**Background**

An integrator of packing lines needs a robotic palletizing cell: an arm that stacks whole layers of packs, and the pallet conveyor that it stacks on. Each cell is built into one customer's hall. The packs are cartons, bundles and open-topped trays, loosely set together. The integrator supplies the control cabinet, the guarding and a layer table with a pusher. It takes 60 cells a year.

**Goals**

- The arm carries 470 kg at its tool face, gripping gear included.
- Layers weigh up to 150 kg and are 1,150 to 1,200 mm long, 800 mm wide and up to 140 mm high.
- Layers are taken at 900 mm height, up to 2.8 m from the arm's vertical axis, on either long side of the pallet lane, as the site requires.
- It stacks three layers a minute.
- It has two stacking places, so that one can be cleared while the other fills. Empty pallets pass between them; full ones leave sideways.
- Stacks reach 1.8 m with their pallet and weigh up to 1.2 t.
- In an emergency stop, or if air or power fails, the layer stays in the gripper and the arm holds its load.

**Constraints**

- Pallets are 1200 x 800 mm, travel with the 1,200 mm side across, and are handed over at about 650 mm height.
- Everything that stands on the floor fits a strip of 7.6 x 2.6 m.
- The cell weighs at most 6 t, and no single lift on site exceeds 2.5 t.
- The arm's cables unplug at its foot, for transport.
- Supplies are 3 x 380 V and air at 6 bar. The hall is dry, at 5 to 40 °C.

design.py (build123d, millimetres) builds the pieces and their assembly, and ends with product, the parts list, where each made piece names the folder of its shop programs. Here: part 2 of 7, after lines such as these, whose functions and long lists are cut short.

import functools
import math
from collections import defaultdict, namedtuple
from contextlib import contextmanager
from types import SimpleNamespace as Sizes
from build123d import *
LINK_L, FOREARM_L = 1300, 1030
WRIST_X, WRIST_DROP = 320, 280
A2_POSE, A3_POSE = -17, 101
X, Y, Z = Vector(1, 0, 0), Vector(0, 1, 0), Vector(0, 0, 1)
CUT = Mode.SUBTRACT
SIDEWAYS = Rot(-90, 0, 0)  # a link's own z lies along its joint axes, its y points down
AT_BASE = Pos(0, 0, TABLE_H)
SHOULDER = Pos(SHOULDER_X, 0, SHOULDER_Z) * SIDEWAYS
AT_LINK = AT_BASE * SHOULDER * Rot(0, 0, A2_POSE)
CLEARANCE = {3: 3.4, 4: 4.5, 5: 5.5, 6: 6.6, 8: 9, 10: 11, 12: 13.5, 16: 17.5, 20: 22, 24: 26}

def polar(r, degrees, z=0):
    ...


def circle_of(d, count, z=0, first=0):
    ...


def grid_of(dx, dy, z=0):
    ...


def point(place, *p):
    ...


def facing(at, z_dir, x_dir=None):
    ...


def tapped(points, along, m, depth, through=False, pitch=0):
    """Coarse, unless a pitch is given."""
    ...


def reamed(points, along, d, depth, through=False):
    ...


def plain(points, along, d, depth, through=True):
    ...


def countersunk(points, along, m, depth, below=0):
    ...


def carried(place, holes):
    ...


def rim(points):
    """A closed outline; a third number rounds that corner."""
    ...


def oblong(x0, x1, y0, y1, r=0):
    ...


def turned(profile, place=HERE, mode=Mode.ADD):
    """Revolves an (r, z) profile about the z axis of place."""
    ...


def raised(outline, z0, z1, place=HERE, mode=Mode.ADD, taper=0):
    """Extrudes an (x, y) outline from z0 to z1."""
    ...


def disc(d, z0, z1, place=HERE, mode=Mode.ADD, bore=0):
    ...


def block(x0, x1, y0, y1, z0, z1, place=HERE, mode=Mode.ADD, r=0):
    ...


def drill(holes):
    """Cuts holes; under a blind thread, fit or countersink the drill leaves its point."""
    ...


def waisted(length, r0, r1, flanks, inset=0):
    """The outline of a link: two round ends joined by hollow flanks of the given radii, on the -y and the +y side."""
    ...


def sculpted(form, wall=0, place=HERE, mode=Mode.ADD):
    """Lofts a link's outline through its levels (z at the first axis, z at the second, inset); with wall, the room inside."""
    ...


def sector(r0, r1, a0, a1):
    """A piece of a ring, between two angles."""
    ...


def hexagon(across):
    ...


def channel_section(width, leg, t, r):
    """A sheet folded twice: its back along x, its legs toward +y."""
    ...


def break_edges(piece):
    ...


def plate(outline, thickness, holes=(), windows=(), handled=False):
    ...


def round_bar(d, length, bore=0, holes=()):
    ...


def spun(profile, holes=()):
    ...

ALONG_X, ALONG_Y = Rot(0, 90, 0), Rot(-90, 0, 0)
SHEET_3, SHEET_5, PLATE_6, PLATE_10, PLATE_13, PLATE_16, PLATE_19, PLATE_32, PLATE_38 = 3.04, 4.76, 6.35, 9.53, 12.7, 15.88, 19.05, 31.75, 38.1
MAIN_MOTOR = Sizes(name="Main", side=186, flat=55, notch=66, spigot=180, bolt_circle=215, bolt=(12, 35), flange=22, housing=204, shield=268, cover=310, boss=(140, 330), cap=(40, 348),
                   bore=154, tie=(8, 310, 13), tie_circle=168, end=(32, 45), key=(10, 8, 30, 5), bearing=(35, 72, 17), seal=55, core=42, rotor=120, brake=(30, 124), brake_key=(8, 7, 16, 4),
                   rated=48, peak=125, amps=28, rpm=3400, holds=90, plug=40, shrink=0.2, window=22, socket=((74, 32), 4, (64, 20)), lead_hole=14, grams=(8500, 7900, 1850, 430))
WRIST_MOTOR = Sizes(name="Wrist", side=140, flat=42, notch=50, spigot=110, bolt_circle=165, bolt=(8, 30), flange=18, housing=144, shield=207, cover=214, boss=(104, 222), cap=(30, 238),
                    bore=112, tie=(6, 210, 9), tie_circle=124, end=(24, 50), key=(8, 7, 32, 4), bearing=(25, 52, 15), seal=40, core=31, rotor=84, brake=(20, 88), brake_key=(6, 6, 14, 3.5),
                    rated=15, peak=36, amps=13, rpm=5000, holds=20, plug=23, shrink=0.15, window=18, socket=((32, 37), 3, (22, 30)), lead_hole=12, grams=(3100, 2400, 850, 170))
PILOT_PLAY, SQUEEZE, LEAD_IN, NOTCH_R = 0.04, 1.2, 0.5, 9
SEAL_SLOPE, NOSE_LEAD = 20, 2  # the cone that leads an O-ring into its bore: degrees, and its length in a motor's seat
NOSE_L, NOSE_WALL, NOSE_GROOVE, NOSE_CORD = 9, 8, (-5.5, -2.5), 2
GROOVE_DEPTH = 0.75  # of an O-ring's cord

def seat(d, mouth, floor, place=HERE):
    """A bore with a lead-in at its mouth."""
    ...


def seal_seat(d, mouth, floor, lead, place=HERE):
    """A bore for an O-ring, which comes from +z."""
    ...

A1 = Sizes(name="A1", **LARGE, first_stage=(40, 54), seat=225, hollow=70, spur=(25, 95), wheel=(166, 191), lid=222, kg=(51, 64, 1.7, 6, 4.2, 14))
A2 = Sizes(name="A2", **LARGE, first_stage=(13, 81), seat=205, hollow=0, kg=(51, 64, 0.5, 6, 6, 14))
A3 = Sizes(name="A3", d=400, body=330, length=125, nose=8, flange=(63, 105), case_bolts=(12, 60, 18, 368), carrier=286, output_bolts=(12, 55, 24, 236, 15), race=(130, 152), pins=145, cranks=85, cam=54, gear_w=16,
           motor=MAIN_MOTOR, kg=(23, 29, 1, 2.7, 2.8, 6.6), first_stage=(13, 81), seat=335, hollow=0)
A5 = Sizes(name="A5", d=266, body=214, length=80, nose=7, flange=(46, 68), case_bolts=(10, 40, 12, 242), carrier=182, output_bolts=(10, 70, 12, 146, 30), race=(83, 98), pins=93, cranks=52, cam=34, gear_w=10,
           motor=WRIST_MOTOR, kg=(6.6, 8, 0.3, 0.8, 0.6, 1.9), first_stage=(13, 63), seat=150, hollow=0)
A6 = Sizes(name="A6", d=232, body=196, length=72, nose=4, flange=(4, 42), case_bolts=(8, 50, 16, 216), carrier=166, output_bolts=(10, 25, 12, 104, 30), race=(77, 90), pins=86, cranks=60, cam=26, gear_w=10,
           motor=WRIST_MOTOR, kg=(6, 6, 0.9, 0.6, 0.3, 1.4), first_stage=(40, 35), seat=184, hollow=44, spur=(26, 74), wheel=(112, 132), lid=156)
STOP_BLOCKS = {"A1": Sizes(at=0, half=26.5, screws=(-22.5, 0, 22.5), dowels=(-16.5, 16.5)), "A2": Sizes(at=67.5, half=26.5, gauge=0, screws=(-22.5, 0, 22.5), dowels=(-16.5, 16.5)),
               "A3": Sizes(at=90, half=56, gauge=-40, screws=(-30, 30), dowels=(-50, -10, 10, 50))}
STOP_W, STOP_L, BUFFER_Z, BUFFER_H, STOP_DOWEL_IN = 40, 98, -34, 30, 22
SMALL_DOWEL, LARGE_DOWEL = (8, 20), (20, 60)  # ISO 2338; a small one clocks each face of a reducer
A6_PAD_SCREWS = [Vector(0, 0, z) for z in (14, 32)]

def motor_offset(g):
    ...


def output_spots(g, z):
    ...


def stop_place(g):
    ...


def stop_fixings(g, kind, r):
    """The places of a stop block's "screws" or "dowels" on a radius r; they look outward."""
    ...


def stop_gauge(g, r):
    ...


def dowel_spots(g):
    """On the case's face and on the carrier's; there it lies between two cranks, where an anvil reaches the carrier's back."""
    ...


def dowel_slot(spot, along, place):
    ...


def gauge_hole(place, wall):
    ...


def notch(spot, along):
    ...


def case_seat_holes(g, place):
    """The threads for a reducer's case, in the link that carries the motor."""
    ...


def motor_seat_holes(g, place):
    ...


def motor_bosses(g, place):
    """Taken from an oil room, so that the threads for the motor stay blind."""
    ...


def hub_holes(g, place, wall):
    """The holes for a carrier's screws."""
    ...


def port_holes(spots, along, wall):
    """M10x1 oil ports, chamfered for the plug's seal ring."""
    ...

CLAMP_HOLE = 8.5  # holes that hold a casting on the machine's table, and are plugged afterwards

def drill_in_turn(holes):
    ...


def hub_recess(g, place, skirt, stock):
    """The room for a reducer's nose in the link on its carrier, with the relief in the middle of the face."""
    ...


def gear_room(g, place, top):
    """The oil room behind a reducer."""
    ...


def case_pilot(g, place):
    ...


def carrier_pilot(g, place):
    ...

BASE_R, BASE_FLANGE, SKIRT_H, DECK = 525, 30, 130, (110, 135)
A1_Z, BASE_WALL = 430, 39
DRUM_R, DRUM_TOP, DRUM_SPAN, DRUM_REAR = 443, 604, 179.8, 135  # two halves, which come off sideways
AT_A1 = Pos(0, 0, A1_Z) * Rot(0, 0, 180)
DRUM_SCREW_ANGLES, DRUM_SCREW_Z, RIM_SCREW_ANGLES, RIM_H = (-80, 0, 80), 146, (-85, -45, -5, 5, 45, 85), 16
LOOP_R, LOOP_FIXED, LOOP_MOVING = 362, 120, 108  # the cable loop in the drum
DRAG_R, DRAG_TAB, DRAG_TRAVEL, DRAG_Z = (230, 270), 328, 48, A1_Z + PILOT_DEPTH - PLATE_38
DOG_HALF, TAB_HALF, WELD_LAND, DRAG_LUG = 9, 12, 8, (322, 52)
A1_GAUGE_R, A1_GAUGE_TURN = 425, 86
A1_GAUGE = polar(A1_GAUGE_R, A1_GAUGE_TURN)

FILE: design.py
def drag_dog_outline():
    return sector(A1.d / 2 - 3, DRAG_TAB - WELD_LAND, -DOG_HALF, DOG_HALF)


def make_drag_dog():
    with BuildPart() as dog:
        extrude(drag_dog_outline(), PLATE_38)
    return dog.part


NOTCH_TAB, NOTCH_TAB_HOLES = oblong(A1_GAUGE_R - 11, DRUM_R - SHEET_5 - 0.12, -10, 10), notch((A1_GAUGE_R, 0, PLATE_13), -Z)


def make_notch_tab():
    return plate(NOTCH_TAB, PLATE_13, NOTCH_TAB_HOLES)


def rolled(r, height):
    return extrude(sector(r - SHEET_5, r, -DRUM_SPAN / 2, DRUM_SPAN / 2), height)


DRUM_H = DRUM_TOP - SKIRT_H
DRUM_HOLES = ([h for a in DRUM_SCREW_ANGLES for h in plain([polar(DRUM_R, a, DRUM_SCREW_Z - SKIRT_H)], -polar(1, a), CLEARANCE[6], 5)]
              + [h for a in RIM_SCREW_ANGLES for h in tapped([polar(DRUM_R, a, DRUM_H - RIM_H / 2)], -polar(1, a), 4, 5, True)])
RIM_HOLES = [h for a in RIM_SCREW_ANGLES for h in countersunk([polar(DRUM_R + SHEET_5, a, RIM_H / 2)], -polar(1, a), 4, 5)]
DRUM_WINDOW = (165 - DRUM_REAR, 195 - DRUM_REAR, 40, 405)  # behind the connector box: degrees and heights


def make_front_drum():
    with BuildPart() as drum:
        rolled(DRUM_R, DRUM_H)
        drill(DRUM_HOLES)
    return drum.part


def make_rear_drum():
    a0, a1, z0, z1 = DRUM_WINDOW
    with BuildPart() as drum:
        add(make_front_drum())
        extrude(Pos(0, 0, z0) * sector(DRUM_R - 10, DRUM_R + 5, a0, a1), z1 - z0, mode=CUT)
    return drum.part


def make_drum_rim():
    with BuildPart() as band:
        rolled(DRUM_R + SHEET_5, RIM_H)
        drill(RIM_HOLES)
    return band.part


# connector box: x across, y toward the drum, z up
BOX_BACK, BOX_W, BOX_Z = 560, 300, (165, 540)
BOX_LEG = BOX_BACK - math.sqrt(DRUM_R ** 2 - (BOX_W / 2 - SHEET_3) ** 2)
INLETS = {"motors": (110, 260), "data": (110, 90), "tool": (-60, 240), "air": (-60, 90)}
INLET_PLUGS = {"motors": "heavy-duty 30", "data": "M23 4", "tool": "heavy-duty 16", "air": "fitting"}
INLET_CUT, INLET_SCREWS, CLINCH_HOLE = (35, 108), grid_of(32, 130), 5.4  # bulkhead housings of size 24B
CLINCH_SPOTS = [Vector(x + p.X, 0, z + p.Y) for x, z in INLETS.values() for p in INLET_SCREWS]
BOX_WINDOWS = [oblong(x - INLET_CUT[0] / 2, x + INLET_CUT[0] / 2, z - INLET_CUT[1] / 2, z + INLET_CUT[1] / 2, 2) for x, z in INLETS.values()]
BOX_NUT_HOLES = plain(CLINCH_SPOTS, Y, CLINCH_HOLE, SHEET_3)
# welded earth studs: one outside for the strap to the base, and one inside for the frame of each power inlet
BOX_STUDS = {"box": facing((45, 0, 40), -Y), "motors": facing((45, SHEET_3, 130), Y), "tool": facing((-5, SHEET_3, 130), Y)}


def make_connector_box():
    with BuildPart() as box:
        raised(channel_section(BOX_W, BOX_LEG, SHEET_3, 4), 0, BOX_Z[1] - BOX_Z[0])
        for window in BOX_WINDOWS:
            raised(window, 0, -SHEET_3, Plane.XZ.location, CUT)
        drill(BOX_NUT_HOLES)
    return box.part


def make_connector_box_lid():
    with BuildPart() as lid:
        raised([(-BOX_W / 2, 0, 7), (BOX_W / 2, 0, 7), (BOX_W / 2, BOX_LEG - 2), (-BOX_W / 2, BOX_LEG - 2)], 0, SHEET_3)
        disc(2 * DRUM_R + 1, 0, SHEET_3, Pos(0, BOX_BACK), CUT)
    return lid.part


def clinch_nut():
    return spun([(2, -0.9), (CLINCH_HOLE / 2, -0.9), (CLINCH_HOLE / 2, 0), (3.95, 0), (3.95, 2), (2, 2)])


EARTH_COLLAR = 6


def earth_stud(shank=12):
    with BuildPart() as terminal:
        disc(8, -shank, 20)
        disc(20, 0, EARTH_COLLAR)
        raised(hexagon(13), EARTH_COLLAR + 3, EARTH_COLLAR + 10)
    return terminal.part


def inlet(heavy):
    with BuildPart() as socket:
        block(-22, 22, -70, 70, 0, 4, r=4)
        if heavy:
            block(-21, 21, -60, 60, 4, 28, r=5)
            block(-17, 17, -52, 52, -12, 0, r=2)
        else:
            disc(24, -12, 28)
        drill(plain(INLET_SCREWS, Z, CLEARANCE[4], 4))
    return socket.part


# rotating column, in the base's coordinates
A2_FACE, A3_FACE, A5_FACE = -250, -235, -50
AT_A2 = SHOULDER * Pos(0, 0, A2_FACE)
COLUMN = Sizes(length=480, r0=296, r1=284, flanks=(6000, 6000), wall=17,
               levels=[(-122, -190, 26), (-116, -182, 12), (-100, -160, 4), (0, 0, 0), (100, 215, 6), (135, 262, 17), (163, 298, 40), (181, 320, 72), (188, 328, 110)],
               room=[(-104, -170, 14), (-90, -150, 4), (0, 0, 0), (97, 212, 6), (127, 254, 17), (150, 285, 40), (164, 302, 70), (169, 308, 100)])
AT_COLUMN_BODY = SHOULDER * Rot(0, 0, 144)
COVER_R, COVER_Z = 450, (608, 622)
PIVOT_X, PIVOT_Z, PIVOT_FACE, PIVOT_D, PIVOT_DEPTH = -365, 860, -345, 60, 60
PIVOT_FLOOR, KNOCK_OUT = 12, 50
AT_PIVOT = Pos(PIVOT_X, 0, PIVOT_Z) * SIDEWAYS
REAR_ARM = Sizes(length=450, r0=74, r1=190, flanks=(1500, 4000), levels=[(-325, -290, 26), (-318, -283, 10), (-302, -267, 2), (-240, -215, 0), (-222, -170, 4), (-212, -155, 20)])
AT_REAR_ARM = AT_PIVOT * Rot(0, 0, 20)
ARM_RIB, AT_ARM_RIB = oblong(-75, 75, -17, 17, 15), Plane.XZ.location * Pos(135, 712) * Rot(0, 0, 28)
BRACKET_ROOM = [(-118, 662, 20), (212, 662, 20), (195, 790, 60), (85, 866, 60), (-118, 860, 20)]
RDC_WALL_X, RDC_Z, RDC_FIXINGS = -320, 960, [(x, -30) for x in (-45, 45)]
CABLE_SLOT = (LOOP_R - 33, LOOP_R + 45, 118, 164)
COLUMN_CLAMP, REAR_CLAMP_ANGLE = Vector(-140, -400, COVER_Z[1]), 174
A1_PORT = Vector(-120, -118, A1_Z + A1.seat - 3)
A2_PORTS = [point(AT_A2, p) for p in circle_of(290, 4, A2.seat - 4)]
COLUMN_HOLD_Z = [polar(425, a, COVER_Z[1]) for a in (60, 118, 150, 190, 270, 300)]
COLUMN_HOLD_Y, COLUMN_HOLD_DEPTH = [Vector(x, -322, z) for x, z in ((-280, 810), (-260, 845))], 50
COLUMN_HOLES = (case_seat_holes(A1, AT_A1) + motor_seat_holes(A1, AT_A1) + case_seat_holes(A2, AT_A2) + motor_seat_holes(A2, AT_A2) + port_holes([A1_PORT], -Z, 24) + port_holes(A2_PORTS, -Y, 22)
                + tapped([COLUMN_CLAMP, polar(LOOP_R, REAR_CLAMP_ANGLE, COVER_Z[1])], -Z, 10, 14, True) + tapped([polar(LOOP_R, LOOP_MOVING, COVER_Z[0])], Z, 10, 14, True)
                + tapped([(RDC_WALL_X, -x, RDC_Z + y) for x, y in RDC_FIXINGS], X, 6, 20, True) + gauge_hole(Pos(A1_GAUGE + Z * COVER_Z[1]), 14))


def egg(length, r0, r1, z0, z1, place, mode=Mode.ADD):
    """An egg-shaped opening that widens from z0 to z1."""
    return loft([place * Pos(0, 0, z) * Face(waisted(length, r0, r1, (9000, 9000), inset)) for z, inset in ((z0, 0), (z1, -0.03 * abs(z1 - z0)))], ruled=True, mode=mode)


def rear_arm():
    """The bracket for the counterbalance, hollowed from its inner side."""
    with BuildPart(mode=Mode.PRIVATE) as bracket:
        sculpted(REAR_ARM, place=AT_REAR_ARM)
        raised(ARM_RIB, 278, 302, AT_ARM_RIB, taper=20)
        egg(200, 48, 84, PIVOT_FACE + PIVOT_DEPTH + PIVOT_FLOOR, -150, AT_REAR_ARM, CUT)
    return bracket.part


def column_outer(stock=0):
    foot, deck = A1_Z + A1.flange[1] - stock, A1_Z + A1.seat
    with BuildPart() as column:
        sculpted(COLUMN, place=AT_COLUMN_BODY)
        add(rear_arm())
        block(-900, 900, -900, 900, 0, COVER_Z[0] + 5, mode=CUT)
        turned([(0, 0), (346, 0), (335, A2.flange[1] + 4, 6), (0, A2.flange[1] + 4)], AT_A2, CUT)
        turned([(0, foot), (288, foot), (290, COVER_Z[0], 12), (COVER_R, COVER_Z[0]), (COVER_R, COVER_Z[1], 6), (312, COVER_Z[1], 20), (288, deck - 3, 20), (0, deck - 3)])
        turned([(0, A2.flange[1] - stock), (287, A2.flange[1] - stock), (289, 175), (0, 175)], AT_A2)
        turned([(0, PIVOT_FACE - stock), (52, PIVOT_FACE - stock), (56, -300), (0, -300)], AT_PIVOT)
        raised([(-80, COVER_Z[0] + 5), (80, COVER_Z[0] + 5), (65, RDC_Z + 30, 20), (-65, RDC_Z + 30, 20)], RDC_WALL_X, RDC_WALL_X + 20, Plane.YZ.location)
        revolve(AT_A2 * Rot(0, 0, 50) * Plane.XZ.location * Face(rim([(270, 119), (326, 121, 8), (326, 145, 8), (270, 165)])), Axis(AT_A2.position, Y), 36)
    return column.part


def column_hollows(stock=0):
    deck, pad = A1_Z + A1.seat, MAIN_MOTOR.side / 2 + 2
    with BuildPart() as room:
        sculpted(COLUMN, COLUMN.wall, AT_COLUMN_BODY)
        egg(70, 172, 150, 60, 340, AT_COLUMN_BODY)
        block(-290, 70, -140, 140, 600, 1250, r=30)
        raised(BRACKET_ROOM, 130, 260, Plane.XZ.location)
        raised([(-900, 0), (900, 0), (900, deck + 14), (400, deck + 14), (383, deck - 3), (-900, deck - 3)], -900, 900, Plane.XZ.location, CUT)
        turned([(0, 0), (364, 0), (351, A2.flange[1] + 21), (284, A2.flange[1] + 21), (284, A2.seat - 4), (0, A2.seat - 4)], AT_A2, CUT)
        block(-pad, pad, -pad, pad, A2.seat - 5, A2.seat + stock, AT_A2, CUT, 12)
        gear_room(A2, AT_A2, A2.seat - 25)
        gear_room(A1, AT_A1, A1.seat - 25)
        motor_bosses(A2, AT_A2)
        motor_bosses(A1, AT_A1)
        disc(MAIN_MOTOR.spigot - 6, A2.seat - 30, A2.seat + 10, AT_A2)
        extrude(Pos(0, 0, COVER_Z[0] - 5) * sector(*CABLE_SLOT), 30)
    return room.part


def column_pad(stock=0):
    """The seat of the A1 motor."""
    pad = MAIN_MOTOR.side / 2 + 2
    with BuildPart() as seat_pad:
        block(motor_offset(A1) - pad, motor_offset(A1) + pad, -pad, pad, A1.seat - 5, A1.seat + stock, AT_A1, r=12)
    return seat_pad.part


def lid_seal_d(g):
    return g.hollow + 20


def make_column():
    with BuildPart() as column:
        add(column_outer())
        add(column_hollows(), mode=CUT)
        add(column_pad())
        for g, place in ((A1, AT_A1), (A2, AT_A2)):
            case_pilot(g, place)
            seal_seat(MAIN_MOTOR.spigot, g.seat, g.seat - 26, NOSE_LEAD, place * Pos(motor_offset(g), 0))
        seat(lid_seal_d(A1), A1.lid, A1.lid - 26, AT_A1)
        seat(PIVOT_D, PIVOT_FACE, PIVOT_FACE + PIVOT_DEPTH, AT_PIVOT)
        disc(KNOCK_OUT, PIVOT_FACE, PIVOT_FACE + PIVOT_DEPTH + PIVOT_FLOOR, AT_PIVOT, CUT)
        drill_in_turn(COLUMN_HOLES + plain(COLUMN_HOLD_Z, -Z, CLAMP_HOLE, 15) + plain(COLUMN_HOLD_Y, Y, CLAMP_HOLE, COLUMN_HOLD_DEPTH))
    return column.part


# link arm: x from A2 to A3, y down, z along the axes
LINK = Sizes(length=LINK_L, r0=262, r1=190, flanks=(3000, 3000), wall=17,
             levels=[(-285, -252, 42), (-288, -255, 26), (-303, -272, 7), (-312, -286, 2), (-325, -325, 0), (-372, -392, 3), (-386, -402, 7), (-524, -464, 84), (-532, -470, 100)],
             room=[(-303, -271, 22), (-314, -286, 4), (-325, -325, 1), (-380, -396, 6), (-508, -448, 78), (-513, -452, 90)])
AT_LINK_A2, AT_LINK_A3 = Pos(0, 0, A2_FACE) * Rot(0, 0, -A2_POSE), Pos(LINK_L, 0, A3_FACE) * Rot(0, 0, A3_POSE)
HUBS = [Sizes(gear=A2, place=AT_LINK_A2, r=268, skirt=45, wall=39), Sizes(gear=A3, place=AT_LINK_A3, r=194, skirt=43, wall=36)]
LINK_PARTING, HUB_BAND = -325, 40
FROM_ABOVE = Rot(90, 0, 0)
SHOULDER_SCOOP = [(-300, -292), (-92, -318, 120), (52, -545), (52, -600), (-300, -600)]
ELBOW_SLOPE = [(700, -510), (960, -478, 1500), (1540, -352), (1540, -600), (700, -600)]
AT_LINK_FACE = Pos(0, 0, LINK.levels[-1][0]) * Rot(0, -math.degrees(math.atan2(LINK.levels[-1][1] - LINK.levels[-1][0], LINK_L)), 0)
LUG, LUG_D, LUG_FACE, LUG_FLOOR, ROD_PIN_D = polar(200, -95), 126, -462, -335, 50
BALANCE_Y, FORK_W = -395, 50
# The fork's inner cheek stands on the hub. A rib, clear of the carrier's screws, ties the outer cheek into the link's face: level and outline of its two ends
LUG_RIB = [(BALANCE_Y - FORK_W / 2, oblong(-50, 15, -230, -150, 10)), (-520, oblong(10, 70, -210, -50, 10))]
PIN_SCREWS = circle_of(76, 6, first=30)
LINK_CLAMPS = [Vector(90, 0, A2_FACE - HUBS[0].wall), Vector(1095, 0, -290)]
LINK_HOLD = [polar(125, a, A2_FACE - 4) for a in (125, 160, 200, 235)] + [point(AT_LINK_A3, p) for p in circle_of(156, 4, -4)]
LINK_FACE_DENTS = [oblong(105, 175, -95, 75, 12), oblong(775, 845, -62, 62, 12), [(215, -92, 8), (730, -52, 8), (730, -22, 8), (215, -22, 8)]]
# two dowels in each cam bear the stop's force in shear; notch: where the gauge's pin stands with A2 at -90 and A3 at 90
CAMS = {"A2": Sizes(hub=HUBS[0], r=322, ends=(-129, 14), peak=(-80, 348), screws=(-112, -55, 0), dowels=(-102, -10), notch=157.5),
        "A3": Sizes(hub=HUBS[1], r=234, ends=(-49, 24), peak=(-41, 276), screws=(-14, 1, 16), dowels=(-6.5, 8.5), notch=140)}
CAM_DOWEL_IN = 22
LINK_EARTH = point(AT_LINK_A3, polar(78, 45, -HUBS[1].wall - 6))


def cam_place(cam):
    return Pos(cam.hub.place.position + Z * (cam.hub.skirt - PLATE_38))


LINK_HOLES = ([h for hub in HUBS for h in hub_holes(hub.gear, hub.place, hub.wall)] + tapped([LUG + p + Z * LUG_FACE for p in PIN_SCREWS], Z, 8, 16) + tapped(LINK_CLAMPS, Z, 10, 16)
              + [h for cam in CAMS.values() for a in cam.screws for h in carried(cam_place(cam), tapped([polar(cam.hub.r, a, PLATE_38 / 2)], -polar(1, a), 10, 26, True))]
              + [h for cam in CAMS.values() for a in cam.dowels for h in carried(cam_place(cam), reamed([polar(cam.hub.r, a, PLATE_38 / 2)], -polar(1, a), LARGE_DOWEL[0], 27, True))]
              + [h for cam in CAMS.values() for h in carried(Pos(cam.hub.place.position), notch(polar(cam.hub.r, cam.notch, stop_place(cam.hub.gear).position.Z + BUFFER_Z), -polar(1, cam.notch)))]
              + tapped([LINK_EARTH], Z, 8, 14))


def link_outer(stock=0):
    with BuildPart() as link:
        sculpted(LINK)
        for hub in HUBS:
            band, mid = hub.skirt - HUB_BAND, LINK_PARTING - hub.place.position.Z
            turned([(0, hub.skirt + stock), (hub.r + stock * 2 / 3, hub.skirt + stock), (hub.r + stock, band), (hub.r + 4, band), (hub.r + 6, mid), (hub.r - 22, mid - 20), (0, mid - 20)], hub.place)
        for profile in (SHOULDER_SCOOP, ELBOW_SLOPE):
            raised(profile, -400, 400, FROM_ABOVE, CUT)
        loft([Pos(LUG + Z * z) * Rot(0, 0, 22) * Face(waisted(tail, r, 20, (900, 900))) for z, r, tail in ((LUG_FACE + 4, LUG_D / 2, 150), (LINK_PARTING - 2, LUG_D / 2 + 4, 240))], ruled=True)
        turned([(0, LUG_FACE - stock), (52, LUG_FACE - stock), (54, LUG_FACE + 10), (0, LUG_FACE + 10)], Pos(LUG))
        turned([(0, LUG_FACE - 90), (62, LUG_FACE - 90), (56, LUG_FACE - 3), (56, LUG_FACE - stock), (0, LUG_FACE - stock)], Pos(LUG), CUT)
        for dent in LINK_FACE_DENTS:
            raised(dent, -1, 4, AT_LINK_FACE, CUT, 45)
    return link.part


def link_hollows(stock=0):
    shoulder, elbow = HUBS
    with BuildPart() as room:
        sculpted(LINK, LINK.wall)
        raised(ELBOW_SLOPE, -400, 400, Pos(0, 0, LINK.wall + 1) * FROM_ABOVE, CUT)
        block(LINK_L - 60, 1600, -300, 300, -600, 0, mode=CUT)
        turned([(0, -shoulder.wall), (205, -shoulder.wall, 8), (215, -70), (0, -70)], shoulder.place)
        disc(LUG_D - 4, -600, 0, Pos(LUG), CUT)
        loft([Pos(0, 0, z) * Face(rim(outline)) for z, outline in LUG_RIB], ruled=True, mode=CUT)
        egg(175, 163, 92, A3_FACE - elbow.wall, -520, Pos(LINK_L, 0) * Rot(0, 0, 180))
        turned([(0, -elbow.wall - 11), (56, -elbow.wall - 11), (60, -elbow.wall - 6), (96, -elbow.wall - 6), (101, -elbow.wall + 1), (0, -elbow.wall + 1)], elbow.place, CUT)
        turned([(0, 0), (18, 0), (24, 30), (0, 30)], Pos(LINK_CLAMPS[1]), CUT)
        raised([(75, 55, 50), (-150, 160), (-150, -140), (200, -140)], BALANCE_Y - FORK_W / 2, BALANCE_Y + FORK_W / 2, Pos(LUG))
        for hub in HUBS:
            hub_recess(hub.gear, hub.place, hub.skirt, stock)
    return room.part


def make_link_arm():
    with BuildPart() as link:
        add(link_outer())
        add(link_hollows(), mode=CUT)
        for hub in HUBS:
            carrier_pilot(hub.gear, hub.place)
        seat(ROD_PIN_D, LUG_FACE, LUG_FLOOR, Pos(LUG))
        drill_in_turn(LINK_HOLES + plain(LINK_HOLD, -Z, CLAMP_HOLE, 42))
    return link.part


def cam_holes(cam):
    spot, wall = lambda a: [polar(cam.r, a, PLATE_38 / 2)], cam.r - cam.hub.r + 1
    return [h for a in cam.screws for h in countersunk(spot(a), -polar(1, a), 10, wall)] + [h for a in cam.dowels for h in reamed(spot(a), -polar(1, a), LARGE_DOWEL[0], wall, True)]


def cam_blank(cam):
    angle, reach = cam.peak
    with BuildPart() as crescent:
        extrude(sector(cam.hub.r, cam.r, *cam.ends), PLATE_38)
        raised([(cam.r - 20, -26), (reach + 14, -22, 16), (cam.r - 25, 85)], 0, PLATE_38, Rot(0, 0, angle))
    return crescent.part


def stop_cam(cam):
    with BuildPart() as crescent:
        add(cam_blank(cam))
        break_edges(crescent)
        drill(cam_holes(cam))
    return crescent.part


def make_a2_stop_cam():
    return stop_cam(CAMS["A2"])


def make_a3_stop_cam():
    return stop_cam(CAMS["A3"])


def buffer_place(g, end):
    a = end * STOP_BLOCKS[g.name].half
    return facing(polar((g.d + STOP_W) / 2, a, BUFFER_Z), polar(1, a + 90 * end))


def stop_holes(g):
    r, wall = g.d / 2 + STOP_W, STOP_W + 1
    return ([h for at in stop_fixings(g, "screws", r) for h in carried(at, countersunk([(0, 0, 0)], -Z, 16, wall))]
            + [h for at in stop_fixings(g, "dowels", r) for h in carried(at, reamed([(0, 0, 0)], -Z, LARGE_DOWEL[0], wall, True))]
            + [h for end in (-1, 1) for h in carried(buffer_place(g, end), tapped([(0, 0, 0)], -Z, 10, 17))]
            + (gauge_hole(stop_gauge(g, r), wall) if g.name in CAMS else []))


def stop_block(g):
    half = STOP_BLOCKS[g.name].half
    with BuildPart() as stop:
        extrude(sector(g.d / 2, g.d / 2 + STOP_W, -half, half), STOP_L / 2, both=True)
        drill(stop_holes(g))
    return stop.part

def make_a1_stop_block():
    return stop_block(A1)


def make_a2_stop_block():
    return stop_block(A2)


def make_a3_stop_block():
    return stop_block(A3)


def buffer():
    return spun([(0, -15), (5, -15), (5, 0), (22, 0), (21, BUFFER_H, 6), (0, BUFFER_H)])


# forearm: x from A3 to A5, -y is its front, z along the axes
FOREARM = Sizes(length=FOREARM_L, r0=206, r1=142, flanks=(5000, 1500), wall=13,
                levels=[(-105, -183, 48), (-101, -180, 35), (-82, -152, 7), (-73, -138, 2), (-62, -62, 0), (35, -52, 3), (48, -46, 8), (84, -25, 40), (90, -22, 54)],
                room=[(-91, -168, 34), (-76, -143, 6), (-62, -62, 2), (38, -54, 6), (76, -38, 42)])
FOREARM_PARTING, A5_WALL, A5_SKIRT = -62, 56, 32
AT_A3, AT_FOREARM_A5 = Pos(0, 0, A3_FACE), Pos(FOREARM_L, 0, A5_FACE) * Rot(0, 0, -A2_POSE - A3_POSE)
LOAD_PADS = [(-60, -252), (320, -215)]
CORE_WINDOWS = (380, 740)
FOREARM_CLAMPS, POST_SPOT = [Vector(500, -60, -152), Vector(870, -10, -180)], Vector(280, -98, -130)
A3_PORTS = [Vector(x, y, A3_FACE + A3.seat - 4) for x, y in ((-120, 0), (0, -120), (0, 120))]
FOREARM_HOLD = [point(AT_FOREARM_A5, p) for p in circle_of(76, 4, -4)]
FOREARM_EARTH = Vector(335, -70, -135)
FOREARM_BOSSES = [*FOREARM_CLAMPS, POST_SPOT, FOREARM_EARTH, Vector(580, -62, -154), Vector(820, -58, -173)]
# the horn that carries the buffers and the gauge of A5: x points from A5 to A3
AT_HORN, HORN_R, HORN_W, HORN_Z, HORN_DRAFT, A5_GAUGE_Z = Pos(FOREARM_L, 0, A5_FACE) * Rot(0, 0, 180), (141, 191), 56, (30, 120), 2, 76
HORN_BUFFERS = [AT_HORN * Pos(sum(HORN_R) / 2, side * HORN_W / 2, HORN_Z[0]) * Rot(side * HORN_DRAFT, 0, 0) * facing((0, 0, 66), Y * side) for side in (-1, 1)]
FOREARM_HOLES = (case_seat_holes(A3, AT_A3) + motor_seat_holes(A3, AT_A3) + hub_holes(A5, AT_FOREARM_A5, A5_WALL) + port_holes(A3_PORTS, -Z, 22) + tapped(FOREARM_CLAMPS, Z, 10, 28, True)
                 + tapped([POST_SPOT], Z, 12, 24, True) + tapped([(x - 12, y + 14, -30) for x, y in LOAD_PADS], X, 10, 12) + tapped([FOREARM_EARTH], Z, 8, 24, True)
                 + [h for place in HORN_BUFFERS for h in carried(place, tapped([(0, 0, 0)], -Z, 10, 17))] + gauge_hole(AT_HORN * facing((HORN_R[1] - 1, 0, A5_GAUGE_Z), X), HORN_R[1] - HORN_R[0]))


def forearm_outer(stock=0):
    pad = MAIN_MOTOR.side / 2 + 2
    with BuildPart() as forearm:
        sculpted(FOREARM)
        disc(600, A3.seat - 6, 400, AT_A3, CUT)
        turned([(0, A3.flange[1] - stock), (208, A3.flange[1] - stock), (210, FOREARM_PARTING - A3_FACE), (196, 215), (150, A3.seat - 22), (142, A3.seat - 4, 5), (0, A3.seat - 4)], AT_A3)
        raised(oblong(-pad, pad, -pad, pad, 12), A3.seat - 5, A3.seat + stock, AT_A3)
        turned([(0, A5_SKIRT - 2), (137, A5_SKIRT - 2), (147, 80), (0, 80)], AT_FOREARM_A5, CUT)
        turned([(0, -8), (134, -8), (132, A5_SKIRT, 4), (0, A5_SKIRT)], AT_FOREARM_A5)
        raised(oblong(*HORN_R, -HORN_W / 2, HORN_W / 2, 6), *HORN_Z, AT_HORN, taper=HORN_DRAFT)
        for x, y in LOAD_PADS:
            sections = [(x - 12, y - 16, 42), (x + 12, y - 16, 42), (x + 100, y + 70, 10)]
            loft([Pos(at, 0, -30) * Plane.YZ.location * Face(rim([(tip, -half, half * 0.8), (-120, -half), (-120, half), (tip, half, half * 0.8)])) for at, tip, half in sections], ruled=True)
        for spot in FOREARM_BOSSES:
            turned([(0, 0), (17, 0), (21, 14), (0, 14)], Pos(spot))
    return forearm.part


def forearm_hollows(stock=0):
    with BuildPart() as room:
        sculpted(FOREARM, FOREARM.wall)
        disc(A3.d + 4, -300, 300, mode=CUT)
        disc(A5.d + 4, -300, 300, AT_FOREARM_A5, CUT)
        for x in CORE_WINDOWS:
            disc(56, 0, 200, Pos(x, 0, FOREARM_PARTING - (x - 500) / 12) * ALONG_Y)
        turned([(0, A3.flange[1] - 30), (A3.body / 2 - 3, A3.flange[1] - 30), (A3.body / 2 - 4, A3.seat - 55, 20), (136, A3.seat - 25, 8), (0, A3.seat - 25)], AT_A3)
        motor_bosses(A3, AT_A3)
        disc(MAIN_MOTOR.spigot - 6, A3.seat - 30, A3.seat + 20, AT_A3)
        hub_recess(A5, AT_FOREARM_A5, A5_SKIRT, stock)
        turned([(0, -A5_WALL), (90, -A5_WALL, 4), (93, -160), (0, -160)], AT_FOREARM_A5)
    return room.part


def make_forearm():
    with BuildPart() as forearm:
        add(forearm_outer())
        add(forearm_hollows(), mode=CUT)
        case_pilot(A3, AT_A3)
        seal_seat(MAIN_MOTOR.spigot, A3.seat, A3.seat - 26, NOSE_LEAD, AT_A3)
        carrier_pilot(A5, AT_FOREARM_A5)
        drill_in_turn(FOREARM_HOLES + plain(FOREARM_HOLD, -Z, CLAMP_HOLE, A5_WALL))
    return forearm.part


# wrist housing: A5 through the origin, level
FLANGE_H = 30
AT_A5, AT_A6 = SIDEWAYS * Pos(0, 0, A5_FACE), Pos(WRIST_X, 0, FLANGE_H - WRIST_DROP) * Rot(0, 0, 90)
WRIST_WEB, WRIST_WEB_Y = [(20, -128, 30), (200, -200), (300, -200), (300, -100), (190, -100, 40), (100, 40), (0, 0)], (26, 92)
WRIST_TOP = FLANGE_H - WRIST_DROP + A6.lid
WRIST_CLAMP, TUBE_SCREWS = Vector(WRIST_X - 78, -78, WRIST_TOP), circle_of(80, 2)
AT_COUPLING = AT_A6 * facing(polar(128.3, 145, 105), polar(1, 145) + Z * 3 / (A6.lid - A6.flange[1]), polar(1, 235))  # where the gripper's lines are unplugged
A5_PORTS = [point(AT_A5, p) for p in ((0, -88, A5.seat - 4), (-88, 0, A5.seat - 4))]
A6_PORTS = [Vector(WRIST_X + x, y, WRIST_TOP) for x, y in ((70, 0), (20, -68))]
WRIST_HOLD_Y = [Vector(x, WRIST_WEB_Y[1], z) for x, z in ((150, -150), (160, -95))]
WRIST_HOLD_Z, WRIST_HOLD_DEPTH = [Vector(x, 76, -187) for x in (182, 200)], 113
WRIST_HOLD_FLAT = oblong(173, 209, 67, 85, 8)  # cast into the web's sloping underside; these two holes start on it
WRIST_LUGS, WRIST_LUG = ((39, -1), (238, 1)), [(80, 0), (182, 0, 6), (182, 28, 10), (105, 70), (60, 70)]  # the forearm's bearing at which a buffer meets each, and its side
WRIST_HOLES = (case_seat_holes(A5, AT_A5) + motor_seat_holes(A5, AT_A5) + case_seat_holes(A6, AT_A6) + motor_seat_holes(A6, AT_A6)
               + port_holes(A5_PORTS, -Y, 22) + port_holes(A6_PORTS, -Z, 16) + tapped([WRIST_CLAMP], -Z, 10, 13) + carried(AT_COUPLING, tapped([(0, 0, 0)], -Z, 10, 14))
               + carried(AT_A5, notch((-134, 0, A5_GAUGE_Z), X)) + carried(Pos(WRIST_X, 0, WRIST_TOP), tapped(TUBE_SCREWS, -Z, 5, 9)))


def wrist_outer(stock=0):
    pad, offset = WRIST_MOTOR.side / 2 + 2, motor_offset(A6)
    with BuildPart() as wrist:
        turned([(0, A5.flange[1] - stock), (134, A5.flange[1] - stock), (133, 112, 20), (108, A5.seat - 4, 8), (0, A5.seat - 4)], AT_A5)
        block(-pad, pad, -pad, pad, A5.seat - 10, A5.seat + stock, AT_A5, r=12)
        turned([(0, A6.flange[1] - stock), (130, A6.flange[1] - stock), (127, A6.lid, 6), (0, A6.lid)], AT_A6)
        raised(WRIST_WEB, -WRIST_WEB_Y[1], -WRIST_WEB_Y[0], FROM_ABOVE)
        raised(WRIST_HOLD_FLAT, 0, -16, Pos(0, 0, WRIST_HOLD_Z[0].Z), CUT, taper=-3)
        for bearing, side in WRIST_LUGS:
            raised([(x, side * (y + HORN_W / 2 + BUFFER_H - 4), *r) for x, y, *r in WRIST_LUG], -62, -WRIST_WEB_Y[0], FROM_ABOVE * Rot(0, 0, bearing))
        sections = [(A6.flange[1] + 12, 44, 42), (A6.lid - 14, pad, 14), (A6.seat + stock, pad, 14)]
        loft([AT_A6 * Pos(offset, 0, z) * Face(rim(oblong(-half, half, -half, half, r))) for z, half, r in sections], ruled=True)
    return wrist.part


def wrist_hollows(stock=0):
    with BuildPart() as room:
        gear_room(A5, AT_A5, A5.seat - 25)
        disc(WRIST_MOTOR.spigot - 6, A5.seat - 30, A5.seat + 20, AT_A5)
        r = A6.body / 2
        turned([(0, A6.flange[1] - 30), (r - 3, A6.flange[1] - 30), (r - 3, A6.length - 6), (r + 2, A6.length), (r + 2, A6.wheel[1] + 3), (r - 12, A6.lid - 15), (0, A6.lid - 15)], AT_A6)
        turned([(0, A6.wheel[0] - 8), (42, A6.wheel[0] - 8, 6), (52, A6.lid - 10), (52, A6.seat + 20), (0, A6.seat + 20)], AT_A6 * Pos(motor_offset(A6), 0))
    return room.part


def make_wrist_housing():
    with BuildPart() as wrist:
        add(wrist_outer())
        add(wrist_hollows(), mode=CUT)
        for g, place in ((A5, AT_A5), (A6, AT_A6)):
            case_pilot(g, place)
            seal_seat(WRIST_MOTOR.spigot, g.seat, g.seat - NOSE_L - 1, NOSE_LEAD, place * Pos(motor_offset(g), 0))
        seat(lid_seal_d(A6), A6.lid, A6.lid - 16, AT_A6)
        drill_in_turn(WRIST_HOLES + plain(WRIST_HOLD_Y, -Y, CLAMP_HOLE, 67) + plain(WRIST_HOLD_Z, Z, CLAMP_HOLE, WRIST_HOLD_DEPTH))
    return wrist.part


# tool flange: threads, dowel and centring bore to ISO 9409-1-200-6-M12; the carrier's screws leave 9 of the bore free
TOOL_CIRCLE, TOOL_D, TOOL_CENTRING, TOOL_RECESS, TOOL_DISC = 200, 226, 125, 19, 18
TOOL_PROFILE = [(A6.hollow / 2, TOOL_RECESS), (TOOL_CENTRING / 2, TOOL_RECESS), (TOOL_CENTRING / 2, 1), (TOOL_CENTRING / 2 + 1, 0), (TOOL_D / 2 - 1, 0), (TOOL_D / 2, 1), (TOOL_D / 2, TOOL_DISC), (90, TOOL_DISC),
                (90, FLANGE_H + 3), (A6.carrier / 2 + LEAD_IN, FLANGE_H + 3), (A6.carrier / 2, FLANGE_H + 3 - LEAD_IN), (A6.carrier / 2, FLANGE_H), (A6.hollow / 2, FLANGE_H)]
TOOL_SCREWS, TOOL_DOWEL, A6_GAUGE_Z = circle_of(TOOL_CIRCLE, 6), polar(TOOL_CIRCLE / 2, 30), 11 - FLANGE_H
AT_FLANGE = Pos(0, 0, FLANGE_H) * Rot(0, 0, 90)
TOOL_HOLES = (tapped(TOOL_SCREWS, Z, 12, TOOL_DISC, True) + reamed([TOOL_DOWEL], Z, 12, TOOL_DISC, True) + carried(AT_FLANGE, notch(polar(TOOL_D / 2, -45, A6_GAUGE_Z), -polar(1, -45)))
              + carried(AT_FLANGE, plain(output_spots(A6, 0), -Z, CLEARANCE[A6.output_bolts[0]], FLANGE_H - TOOL_RECESS)))
GAUGE_BLOCK = oblong(-15, 15, A6_GAUGE_Z - 9, A6.flange[1] - 2, 3)
GAUGE_BLOCK_HOLES = plain([(0, p.Z) for p in A6_PAD_SCREWS], Z, CLEARANCE[6], PLATE_16) + gauge_hole(Pos(0, A6_GAUGE_Z, PLATE_16), PLATE_16)
# A tube hangs from the wrist's top through A6. The tool lines lie still in it, and its slot holds the rotor of a slip ring under the gripper's adapter, so that A6 twists no line
CABLE_TUBE, CABLE_TUBE_Z, TUBE_SLOT, TUBE_FLANGE_D = (38, 186, 34), 8, (6.4, 12), 96
TUBE_FLANGE_HOLES = plain([(0, 0)], Z, CABLE_TUBE[0] + 0.3, SHEET_3) + plain(TUBE_SCREWS, Z, CLEARANCE[5], SHEET_3)
BELL_R = CABLE_TUBE[2] / 2
BELL_PROFILE = [(BELL_R - 2, -9), (BELL_R - 0.5, -9), (BELL_R + 0.04, -8), (BELL_R + 0.04, 0), (BELL_R + 6, 0), (BELL_R + 6, 6, 2), (BELL_R - 2, 6, 5.5)]
SLIP_RING, SLIP_FLANGE, SLIP_SCREWS, SLIP_ROTOR_TOP = (90, -76, -2), (152, 5), circle_of(138, 4, first=45), 24  # the housing's diameter, bottom and top, from the tool face
SLIP_PORTS = {"ring_in": (Z * SLIP_ROTOR_TOP, Z), "ring_out": (Vector(58, 10, -52), X), "ring_air_out": (Vector(58, -14, -52), X)}


def make_tool_flange():
    with BuildPart() as flange:
        turned(TOOL_PROFILE)
        drill(TOOL_HOLES)
        dowel_slot(dowel_spots(A6)[1], -Z, AT_FLANGE)
    return flange.part


def tube_slot():
    """Its outline on the tube's outside; it is open toward the tube's end."""
    width, deep = TUBE_SLOT
    return facing((CABLE_TUBE[0] / 2, 0, 0), X, Z) * rim(oblong(-deep, deep, -width / 2, width / 2, 3))


def make_cable_tube():
    with BuildPart() as tube:
        add(round_bar(*CABLE_TUBE))
        extrude(Face(tube_slot()), 4, dir=-X, mode=CUT)
    return tube.part


def make_tube_flange():
    return round_bar(TUBE_FLANGE_D, SHEET_3, holes=TUBE_FLANGE_HOLES)


def slip_rotor_profile(play=0):
    (_, bottom, top), neck = SLIP_RING, BELL_R - 0.25 + play
    return [(0, bottom + 6 - play), (24 + play, bottom + 6 - play), (24 + play, top - 6 + play), (neck, top - 6 + play), (neck, SLIP_ROTOR_TOP), (0, SLIP_ROTOR_TOP)]


def slip_ring_housing():
    with BuildPart() as housing:
        disc(*SLIP_RING)
        disc(SLIP_FLANGE[0], -PLATE_19 - SLIP_FLANGE[1], -PLATE_19)
        for key in ("ring_out", "ring_air_out"):
            raised(hexagon(19), 0, 24, facing(SLIP_PORTS[key][0], -X))
        turned(slip_rotor_profile(0.05), mode=CUT)
        drill(plain([p - Z * PLATE_19 for p in SLIP_SCREWS], -Z, CLEARANCE[5], SLIP_FLANGE[1]))
    return housing.part


def slip_ring_rotor():
    with BuildPart() as rotor:
        turned(slip_rotor_profile())
        disc(TUBE_SLOT[0] - 0.4, 0, CABLE_TUBE[0] / 2 + 1, Pos(0, 0, CABLE_TUBE_Z + TUBE_SLOT[1] / 2) * ALONG_X)
    return rotor.part


def make_gauge_block():
    return plate(GAUGE_BLOCK, PLATE_16, GAUGE_BLOCK_HOLES)


COUPLING_PORTS = {"lines_in": (Vector(-34, 14, 34), -X), "air_in": (Vector(-34, -18, 34), -X),
                  "lines_out": (Vector(12, -18, 62), Z), "air_out": (Vector(8, 38, 42), Y)}


def tool_coupling():
    with BuildPart() as box:
        disc(10, -12, 0)
        disc(24, 0, 10)
        block(-28, 28, -32, 32, 8, 56, r=8)
        for mouth, out in COUPLING_PORTS.values():
            raised(hexagon(19), 0, 10, facing(mouth, -out))
    return box.part


# ---------------------------------------------------------------- counterbalance: x from the rear pivot to the rod's pin, z along the pins
REAR_PIN, FRONT_PIN = point(AT_BASE, PIVOT_X, BALANCE_Y, PIVOT_Z), point(AT_LINK, LUG + Z * BALANCE_Y)
AT_BALANCE, BALANCE_L = facing(REAR_PIN, Y, FRONT_PIN - REAR_PIN), (FRONT_PIN - REAR_PIN).length
BORE, BARREL_D, ROD_D = 80, 100, 40  # bore and rod
BARREL_X, HEAD_X = (82, 453), (440, 510)
# The rear eye ends in a round boss, whose spigot centres the barrel and backs the root of a single-bevel butt weld all round: 2570 mm2, 26 MPa at 68 kN. The groove is drawn unfilled
EYE_BOSS_X, EYE_FLATS_X, EYE_SPIGOT, BARREL_RECESS, WELD_BEVEL = 66, 69, (81.9, 6), (82, 9), 8
EYE_BOSS = [(0, EYE_BOSS_X), (BARREL_D / 2, EYE_BOSS_X), (BARREL_D / 2, BARREL_X[0] - WELD_BEVEL), (BARREL_D / 2 - WELD_BEVEL, BARREL_X[0]), (EYE_SPIGOT[0] / 2, BARREL_X[0]),
            (EYE_SPIGOT[0] / 2, BARREL_X[0] + EYE_SPIGOT[1] - 1), (EYE_SPIGOT[0] / 2 - 1, BARREL_X[0] + EYE_SPIGOT[1]), (0, BARREL_X[0] + EYE_SPIGOT[1])]
EYE_D, EYE_W, ROD_EYE_D, ROD_EYE_W, ROD_EYE_L = 150, 78, 108, 46, 85
PIVOT_BEARING, ROD_BEARING, EYE_SHOULDER, COLLAR_D = (PIVOT_D, 95, 46), (ROD_PIN_D, 80, 40), 3, 70  # SL04 5012 PP and 5010 PP, sealed and greased; the rod's floats on its pin
PISTON_L, PISTON_GROOVE, ROD_L, PIVOT_PRESS = 50, (20, 30), 457, 0.09
ACCUMULATOR_Y, HEAD_W, HEAD_H, HEAD_ARM, OIL_WAY_Z, GAUGE_X = 150, 364, 116, 60, 26, -130
HEAD_BORE, BARREL_PILOT = BORE + 4, BARREL_D - 0.6  # the piston's seal passes the oil ways untouched, and a cone leads it into the bore, which is honed after welding
GLAND_SCREWS, CAP_SCREWS = circle_of(104, 6, first=0), circle_of(36, 3)
EYE_MIDDLE = BALANCE_Y - PIVOT_FACE
JOURNAL = (EYE_MIDDLE - PIVOT_BEARING[2] / 2, EYE_MIDDLE + PIVOT_BEARING[2] / 2)  # the cap clamps the inner ring against the collar
PIVOT_PROFILE = [(0, JOURNAL[0] + 0.5), (PIVOT_D / 2 - 1, JOURNAL[0] + 0.5), (PIVOT_D / 2 - 0.01, JOURNAL[0] + 1.5), (PIVOT_D / 2 - 0.01, JOURNAL[1]), (COLLAR_D / 2, JOURNAL[1]), (COLLAR_D / 2, 0),
                 ((PIVOT_D + PIVOT_PRESS) / 2, 0), ((PIVOT_D + PIVOT_PRESS) / 2, PIVOT_DEPTH - 4), (PIVOT_D / 2 - 1, PIVOT_DEPTH - 2), (0, PIVOT_DEPTH - 2)]
PIVOT_HOLES = tapped([p + Z * PIVOT_PROFILE[0][1] for p in CAP_SCREWS], Z, 8, 18) + tapped([(0, 0, PIVOT_DEPTH - 2)], -Z, 20, 28)
CAP_H = 29
CAP_PROFILE, CAP_HOLES = [(0, -CAP_H), (58, -CAP_H), (62, 4 - CAP_H), (62, 12 - CAP_H), (COLLAR_D / 2, 12 - CAP_H), (COLLAR_D / 2, 0), (0, 0)], plain(CAP_SCREWS, -Z, CLEARANCE[8], CAP_H)
ROD_PIN_PROFILE = [(0, -8), (48, -8), (50, -6), (50, 0), (ROD_PIN_D / 2 - 0.015, 0), (ROD_PIN_D / 2 - 0.015, LUG_FLOOR - LUG_FACE - 4), (ROD_PIN_D / 2 - 1, LUG_FLOOR - LUG_FACE - 2), (0, LUG_FLOOR - LUG_FACE - 2)]
ROD_PIN_HOLES = plain(PIN_SCREWS, -Z, CLEARANCE[8], 8)
PISTON_PROFILE = [(0, 0), (BORE / 2 - 1, 0), (BORE / 2 - 0.05, 1), (BORE / 2 - 0.05, PISTON_GROOVE[0]), (BORE / 2 - 5, PISTON_GROOVE[0]), (BORE / 2 - 5, PISTON_GROOVE[1]), (BORE / 2 - 0.05, PISTON_GROOVE[1]),
                  (BORE / 2 - 0.05, PISTON_L - 1), (BORE / 2 - 1, PISTON_L), (0, PISTON_L)]
PISTON_HOLES = tapped([(0, 0, PISTON_L)], -Z, 20, 27)
BARREL_VENT = plain([(BARREL_D / 2, 0, 18)], -X, 4, (BARREL_D - BORE) / 2 + 1)  # for the air behind the piston
GLAND_SPIGOT, GLAND_FLANGE, GLAND_NOSE, GLAND_LEAD = 36, 14, 44, 4
GLAND_R = HEAD_BORE / 2 - 0.02
GLAND_PROFILE = [(25, -GLAND_SPIGOT), (GLAND_R - 1, -GLAND_SPIGOT), (GLAND_R, 2 - GLAND_SPIGOT), (GLAND_R, -20), (GLAND_R - 2.4, -20), (GLAND_R - 2.4, -16), (GLAND_R, -16), (GLAND_R, 0),
                 (62, 0), (62, GLAND_FLANGE), (38, GLAND_FLANGE), (38, GLAND_NOSE - 1), (37, GLAND_NOSE), (ROD_D / 2 + 0.04, GLAND_NOSE), (ROD_D / 2 + 0.04, 10 - GLAND_SPIGOT), (25, 10 - GLAND_SPIGOT)]
HEAD_T, HEAD_PILOT = HEAD_X[1] - HEAD_X[0], (BARREL_PILOT + 0.06, BARREL_X[1] - HEAD_X[0])
HEAD_HALF = [(HEAD_W / 2, HEAD_ARM / 2, 8), (98, HEAD_ARM / 2, 40), (48, HEAD_H / 2, 40), (-48, HEAD_H / 2, 40), (-98, HEAD_ARM / 2, 40), (-HEAD_W / 2, HEAD_ARM / 2, 8)]
HEAD_OUTLINE = HEAD_HALF + [(-x, -y, r) for x, y, r in HEAD_HALF]
GAUGE_SPOT = Vector(GAUGE_X, -HEAD_ARM / 2, OIL_WAY_Z)
HEAD_HOLES = ([h for side in (-1, 1) for h in plain([(side * HEAD_W / 2, 0, OIL_WAY_Z)], X * -side, 14, HEAD_W / 2 - BORE / 2 + 3) + tapped([(side * HEAD_W / 2, 0, OIL_WAY_Z)], X * -side, 16, 18, True, pitch=1.5)]
              + tapped([(side * ACCUMULATOR_Y, 0, 0) for side in (-1, 1)], Z, 22, 18, pitch=1.5) + tapped([GAUGE_SPOT], Y, 12, 21, pitch=1.5) + tapped([p + Z * HEAD_T for p in GLAND_SCREWS], -Z, 10, 20))
ROD_HOLES = tapped([(0, 0, 0)], Z, 20, 35) + tapped([(0, 0, ROD_L)], -Z, 20, 30)
ROD_EYE_HOLES = tapped([(-ROD_EYE_L, 0, 0)], X, 20, 30)


def eye_outline(d, neck, half):
    """A round eye with a straight neck toward +x."""
    x = math.sqrt(d * d / 4 - half * half)
    with BuildSketch(mode=Mode.PRIVATE) as outline:
        Circle(d / 2)
        Rectangle(neck, 2 * half, align=(Align.MIN, Align.CENTER))
        fillet([v for v in outline.vertices() if abs(v.X - x) < 0.01], 20)
    return outline.sketch.face()


def bearing_seat(bearing, width):
    """Its diameter, and its depth down to the shoulder."""
    return bearing[1], (width + bearing[2]) / 2


def bore_eye(bearing, width):
    d, deep = bearing_seat(bearing, width)
    seat(d, width / 2, width / 2 - deep)
    disc(d - 2 * EYE_SHOULDER, -width / 2, width / 2, mode=CUT)


def rear_eye_outline(neck):
    return eye_outline(EYE_D, neck, BARREL_D / 2 + 2)


def make_rear_eye():
    with BuildPart() as eye:
        extrude(rear_eye_outline(EYE_BOSS_X), EYE_W / 2, both=True)
        disc(2 * EYE_D, EYE_BOSS_X, EYE_D, ALONG_X, CUT)
        turned(EYE_BOSS, ALONG_X)
        for side in (-1, 1):
            raised(oblong(0, EYE_FLATS_X, -BARREL_D, BARREL_D), side * EYE_W / 2, side * BARREL_D, mode=CUT)
        bore_eye(PIVOT_BEARING, EYE_W)
    return eye.part


def make_rod_eye():
    with BuildPart() as eye:
        extrude(Rot(0, 0, 180) * eye_outline(ROD_EYE_D, ROD_EYE_L, 22), ROD_EYE_W / 2, both=True)
        bore_eye(ROD_BEARING, ROD_EYE_W)
        drill(ROD_EYE_HOLES)
    return eye.part


def make_barrel():
    length = BARREL_X[1] - BARREL_X[0]
    step_at = length - HEAD_PILOT[1] - 2
    r, deep = BARREL_RECESS[0] / 2, BARREL_RECESS[1]  # the hone runs out in it
    return spun([(BORE / 2, deep), (r, deep), (r, 0), (BARREL_D / 2, 0), (BARREL_D / 2, step_at), (BARREL_PILOT / 2, step_at), (BARREL_PILOT / 2, length), (BORE / 2, length)], BARREL_VENT)


def make_cylinder_head():
    with BuildPart() as head:
        raised(HEAD_OUTLINE, 0, HEAD_T)
        seal_seat(HEAD_BORE, HEAD_T, HEAD_PILOT[1] + 5, GLAND_LEAD)
        turned([(0, 0), (BORE / 2, 0), (BORE / 2, HEAD_PILOT[1] + 3.5), (BORE / 2 + 1.5, HEAD_PILOT[1] + 5), (0, HEAD_PILOT[1] + 5)], mode=CUT)
        disc(HEAD_PILOT[0], 0, HEAD_PILOT[1], mode=CUT)
        for hole in HEAD_HOLES:
            drill([hole])
    return head.part


def make_gland():
    return spun(GLAND_PROFILE, plain(GLAND_SCREWS, Z, CLEARANCE[10], GLAND_FLANGE))


def make_piston():
    return spun(PISTON_PROFILE, PISTON_HOLES)


def make_piston_rod():
    return round_bar(ROD_D, ROD_L, holes=ROD_HOLES)


def make_pivot_pin():
    return spun(PIVOT_PROFILE, PIVOT_HOLES)


def make_pivot_cap():
    return spun(CAP_PROFILE, CAP_HOLES)


def make_rod_pin():
    return spun(ROD_PIN_PROFILE, ROD_PIN_HOLES)


BELLOWS_X = (HEAD_X[1] + GLAND_NOSE - 16, round(BALANCE_L) - ROD_EYE_L - 2)


def bellows():
    length, folds = BELLOWS_X[1] - BELLOWS_X[0], 8
    step = (length - 32) / (2 * folds)
    wave = [((62 if k % 2 else 48) - 1.7 * k, 18 + k * step) for k in range(1, 2 * folds)]
    nose, rod = 37, ROD_D / 2 - 0.5  # the collars are stretched onto gland and rod
    inner = [(nose, 0), (nose, 18), *wave, (rod, length - 14), (rod, length)]
    return spun(inner + [(r + 3, z) for r, z in inner[::-1]])


def band_clamp(d):
    with BuildPart() as band:
        disc(d + 1.6, 0, 9, bore=d)
        block(d / 2 + 0.4, d / 2 + 9, -11, 11, 0, 9, r=2)
    return band.part


def accumulator():
    with BuildPart() as vessel:
        turned([(6, -14), (11, -14), (11, 0), (24, 0), (24, 28), (84, 28, 58), (84, 128), (86, 130), (86, 138), (84, 140), (84, 250, 66), (16, 250), (16, 268), (0, 268),
                (0, 242), (76, 242, 60), (76, 36, 52), (6, 36)])
        raised(hexagon(50), 4, 22)
        disc(12, 0, 30, mode=CUT)
    return vessel.part


def gauge():
    with BuildPart() as dial:
        disc(12, -12, 0)
        raised(hexagon(24), 0, 18)
        turned([(0, 18), (32, 18, 5), (32, 48, 3), (0, 48)])
    return dial.part


# ---------------------------------------------------------------- resolver box and cable holders
RDC_BOX, RDC_WALL, RDC_FLOOR = (210, 150, 46), 12, 10
BOARD, BOARD_Y, BOARD_Z = (176, 66, 1.6), 26, 18
BOARD_HOLES = [Vector(x, y) for x in (-82, 0, 82) for y in (-12, 27)]
RDC_PORTS_X, RDC_PORT_Z = (-70, -42, -14, 14, 42, 70), 23
RESOLVER_AXES, DATA_NETS = ("A1", "A2", "A3", "A5", "A6"), ("+24V", "GND", "RS485_A", "RS485_B")
LID_SCREWS = grid_of(RDC_BOX[0] - 14, RDC_BOX[1] - 14)
RDC_OUTLINE = oblong(-RDC_BOX[0] / 2, RDC_BOX[0] / 2, -RDC_BOX[1] / 2, RDC_BOX[1] / 2, 6)
LID_CORD, LID_GROOVE_W, LID_GROOVE_OUT = 2.5, 3.175, 4
RDC_HOLES = (tapped([p + Z * RDC_BOX[2] for p in LID_SCREWS], -Z, 4, 11) + tapped([p + Vector(0, BOARD_Y, RDC_FLOOR) for p in BOARD_HOLES], -Z, 3, 6.5)
             + plain(RDC_FIXINGS, Z, CLEARANCE[6], RDC_FLOOR) + tapped([(x, -RDC_BOX[1] / 2, RDC_PORT_Z) for x in RDC_PORTS_X], Y, 12, RDC_WALL, True, pitch=1.5))
RDC_LID_HOLES = plain(LID_SCREWS, Z, CLEARANCE[4], SHEET_3)


def rdc_pocket(grow=0):
    x, y = (size / 2 - RDC_WALL + grow for size in RDC_BOX[:2])
    return oblong(-x, x, -y, y, 9 + grow)


def lid_seal():
    path = rim(rdc_pocket(LID_GROOVE_OUT))
    with BuildPart() as ring:
        with BuildSketch(Plane(path @ 0, z_dir=path % 0)):
            Circle(LID_CORD / 2)
        sweep(path=path)
    return ring.part


def resolver_nets(axis):
    return "EXC", "GND", f"SIN_{axis}", "MID", f"COS_{axis}", "MID"


def make_resolver_box():
    with BuildPart() as case:
        raised(RDC_OUTLINE, 0, RDC_BOX[2])
        raised(rdc_pocket(), RDC_FLOOR, RDC_BOX[2], mode=CUT)
        outer, inner = (rim(rdc_pocket(LID_GROOVE_OUT + side * LID_GROOVE_W / 2)) for side in (1, -1))
        extrude(Pos(0, 0, RDC_BOX[2]) * Face(outer, [inner]), GROOVE_DEPTH * LID_CORD, dir=-Z, mode=CUT)
        drill(RDC_HOLES)
    return case.part


def make_resolver_box_lid():
    return plate(RDC_OUTLINE, SHEET_3, RDC_LID_HOLES)


def make_resolver_board():
    return plate(oblong(-BOARD[0] / 2, BOARD[0] / 2, -BOARD[1] / 2, BOARD[1] / 2), BOARD[2], plain(BOARD_HOLES, Z, 3.2, BOARD[2]))


# holders: a stud toward -z, rings (y, bore) along x at a height, tilted up about y; each ring is hinged, and drawn shut as one piece
THICK, THIN, SLEEVED, TOOL_LINES = 50.5, 31, 41.5, 18.5
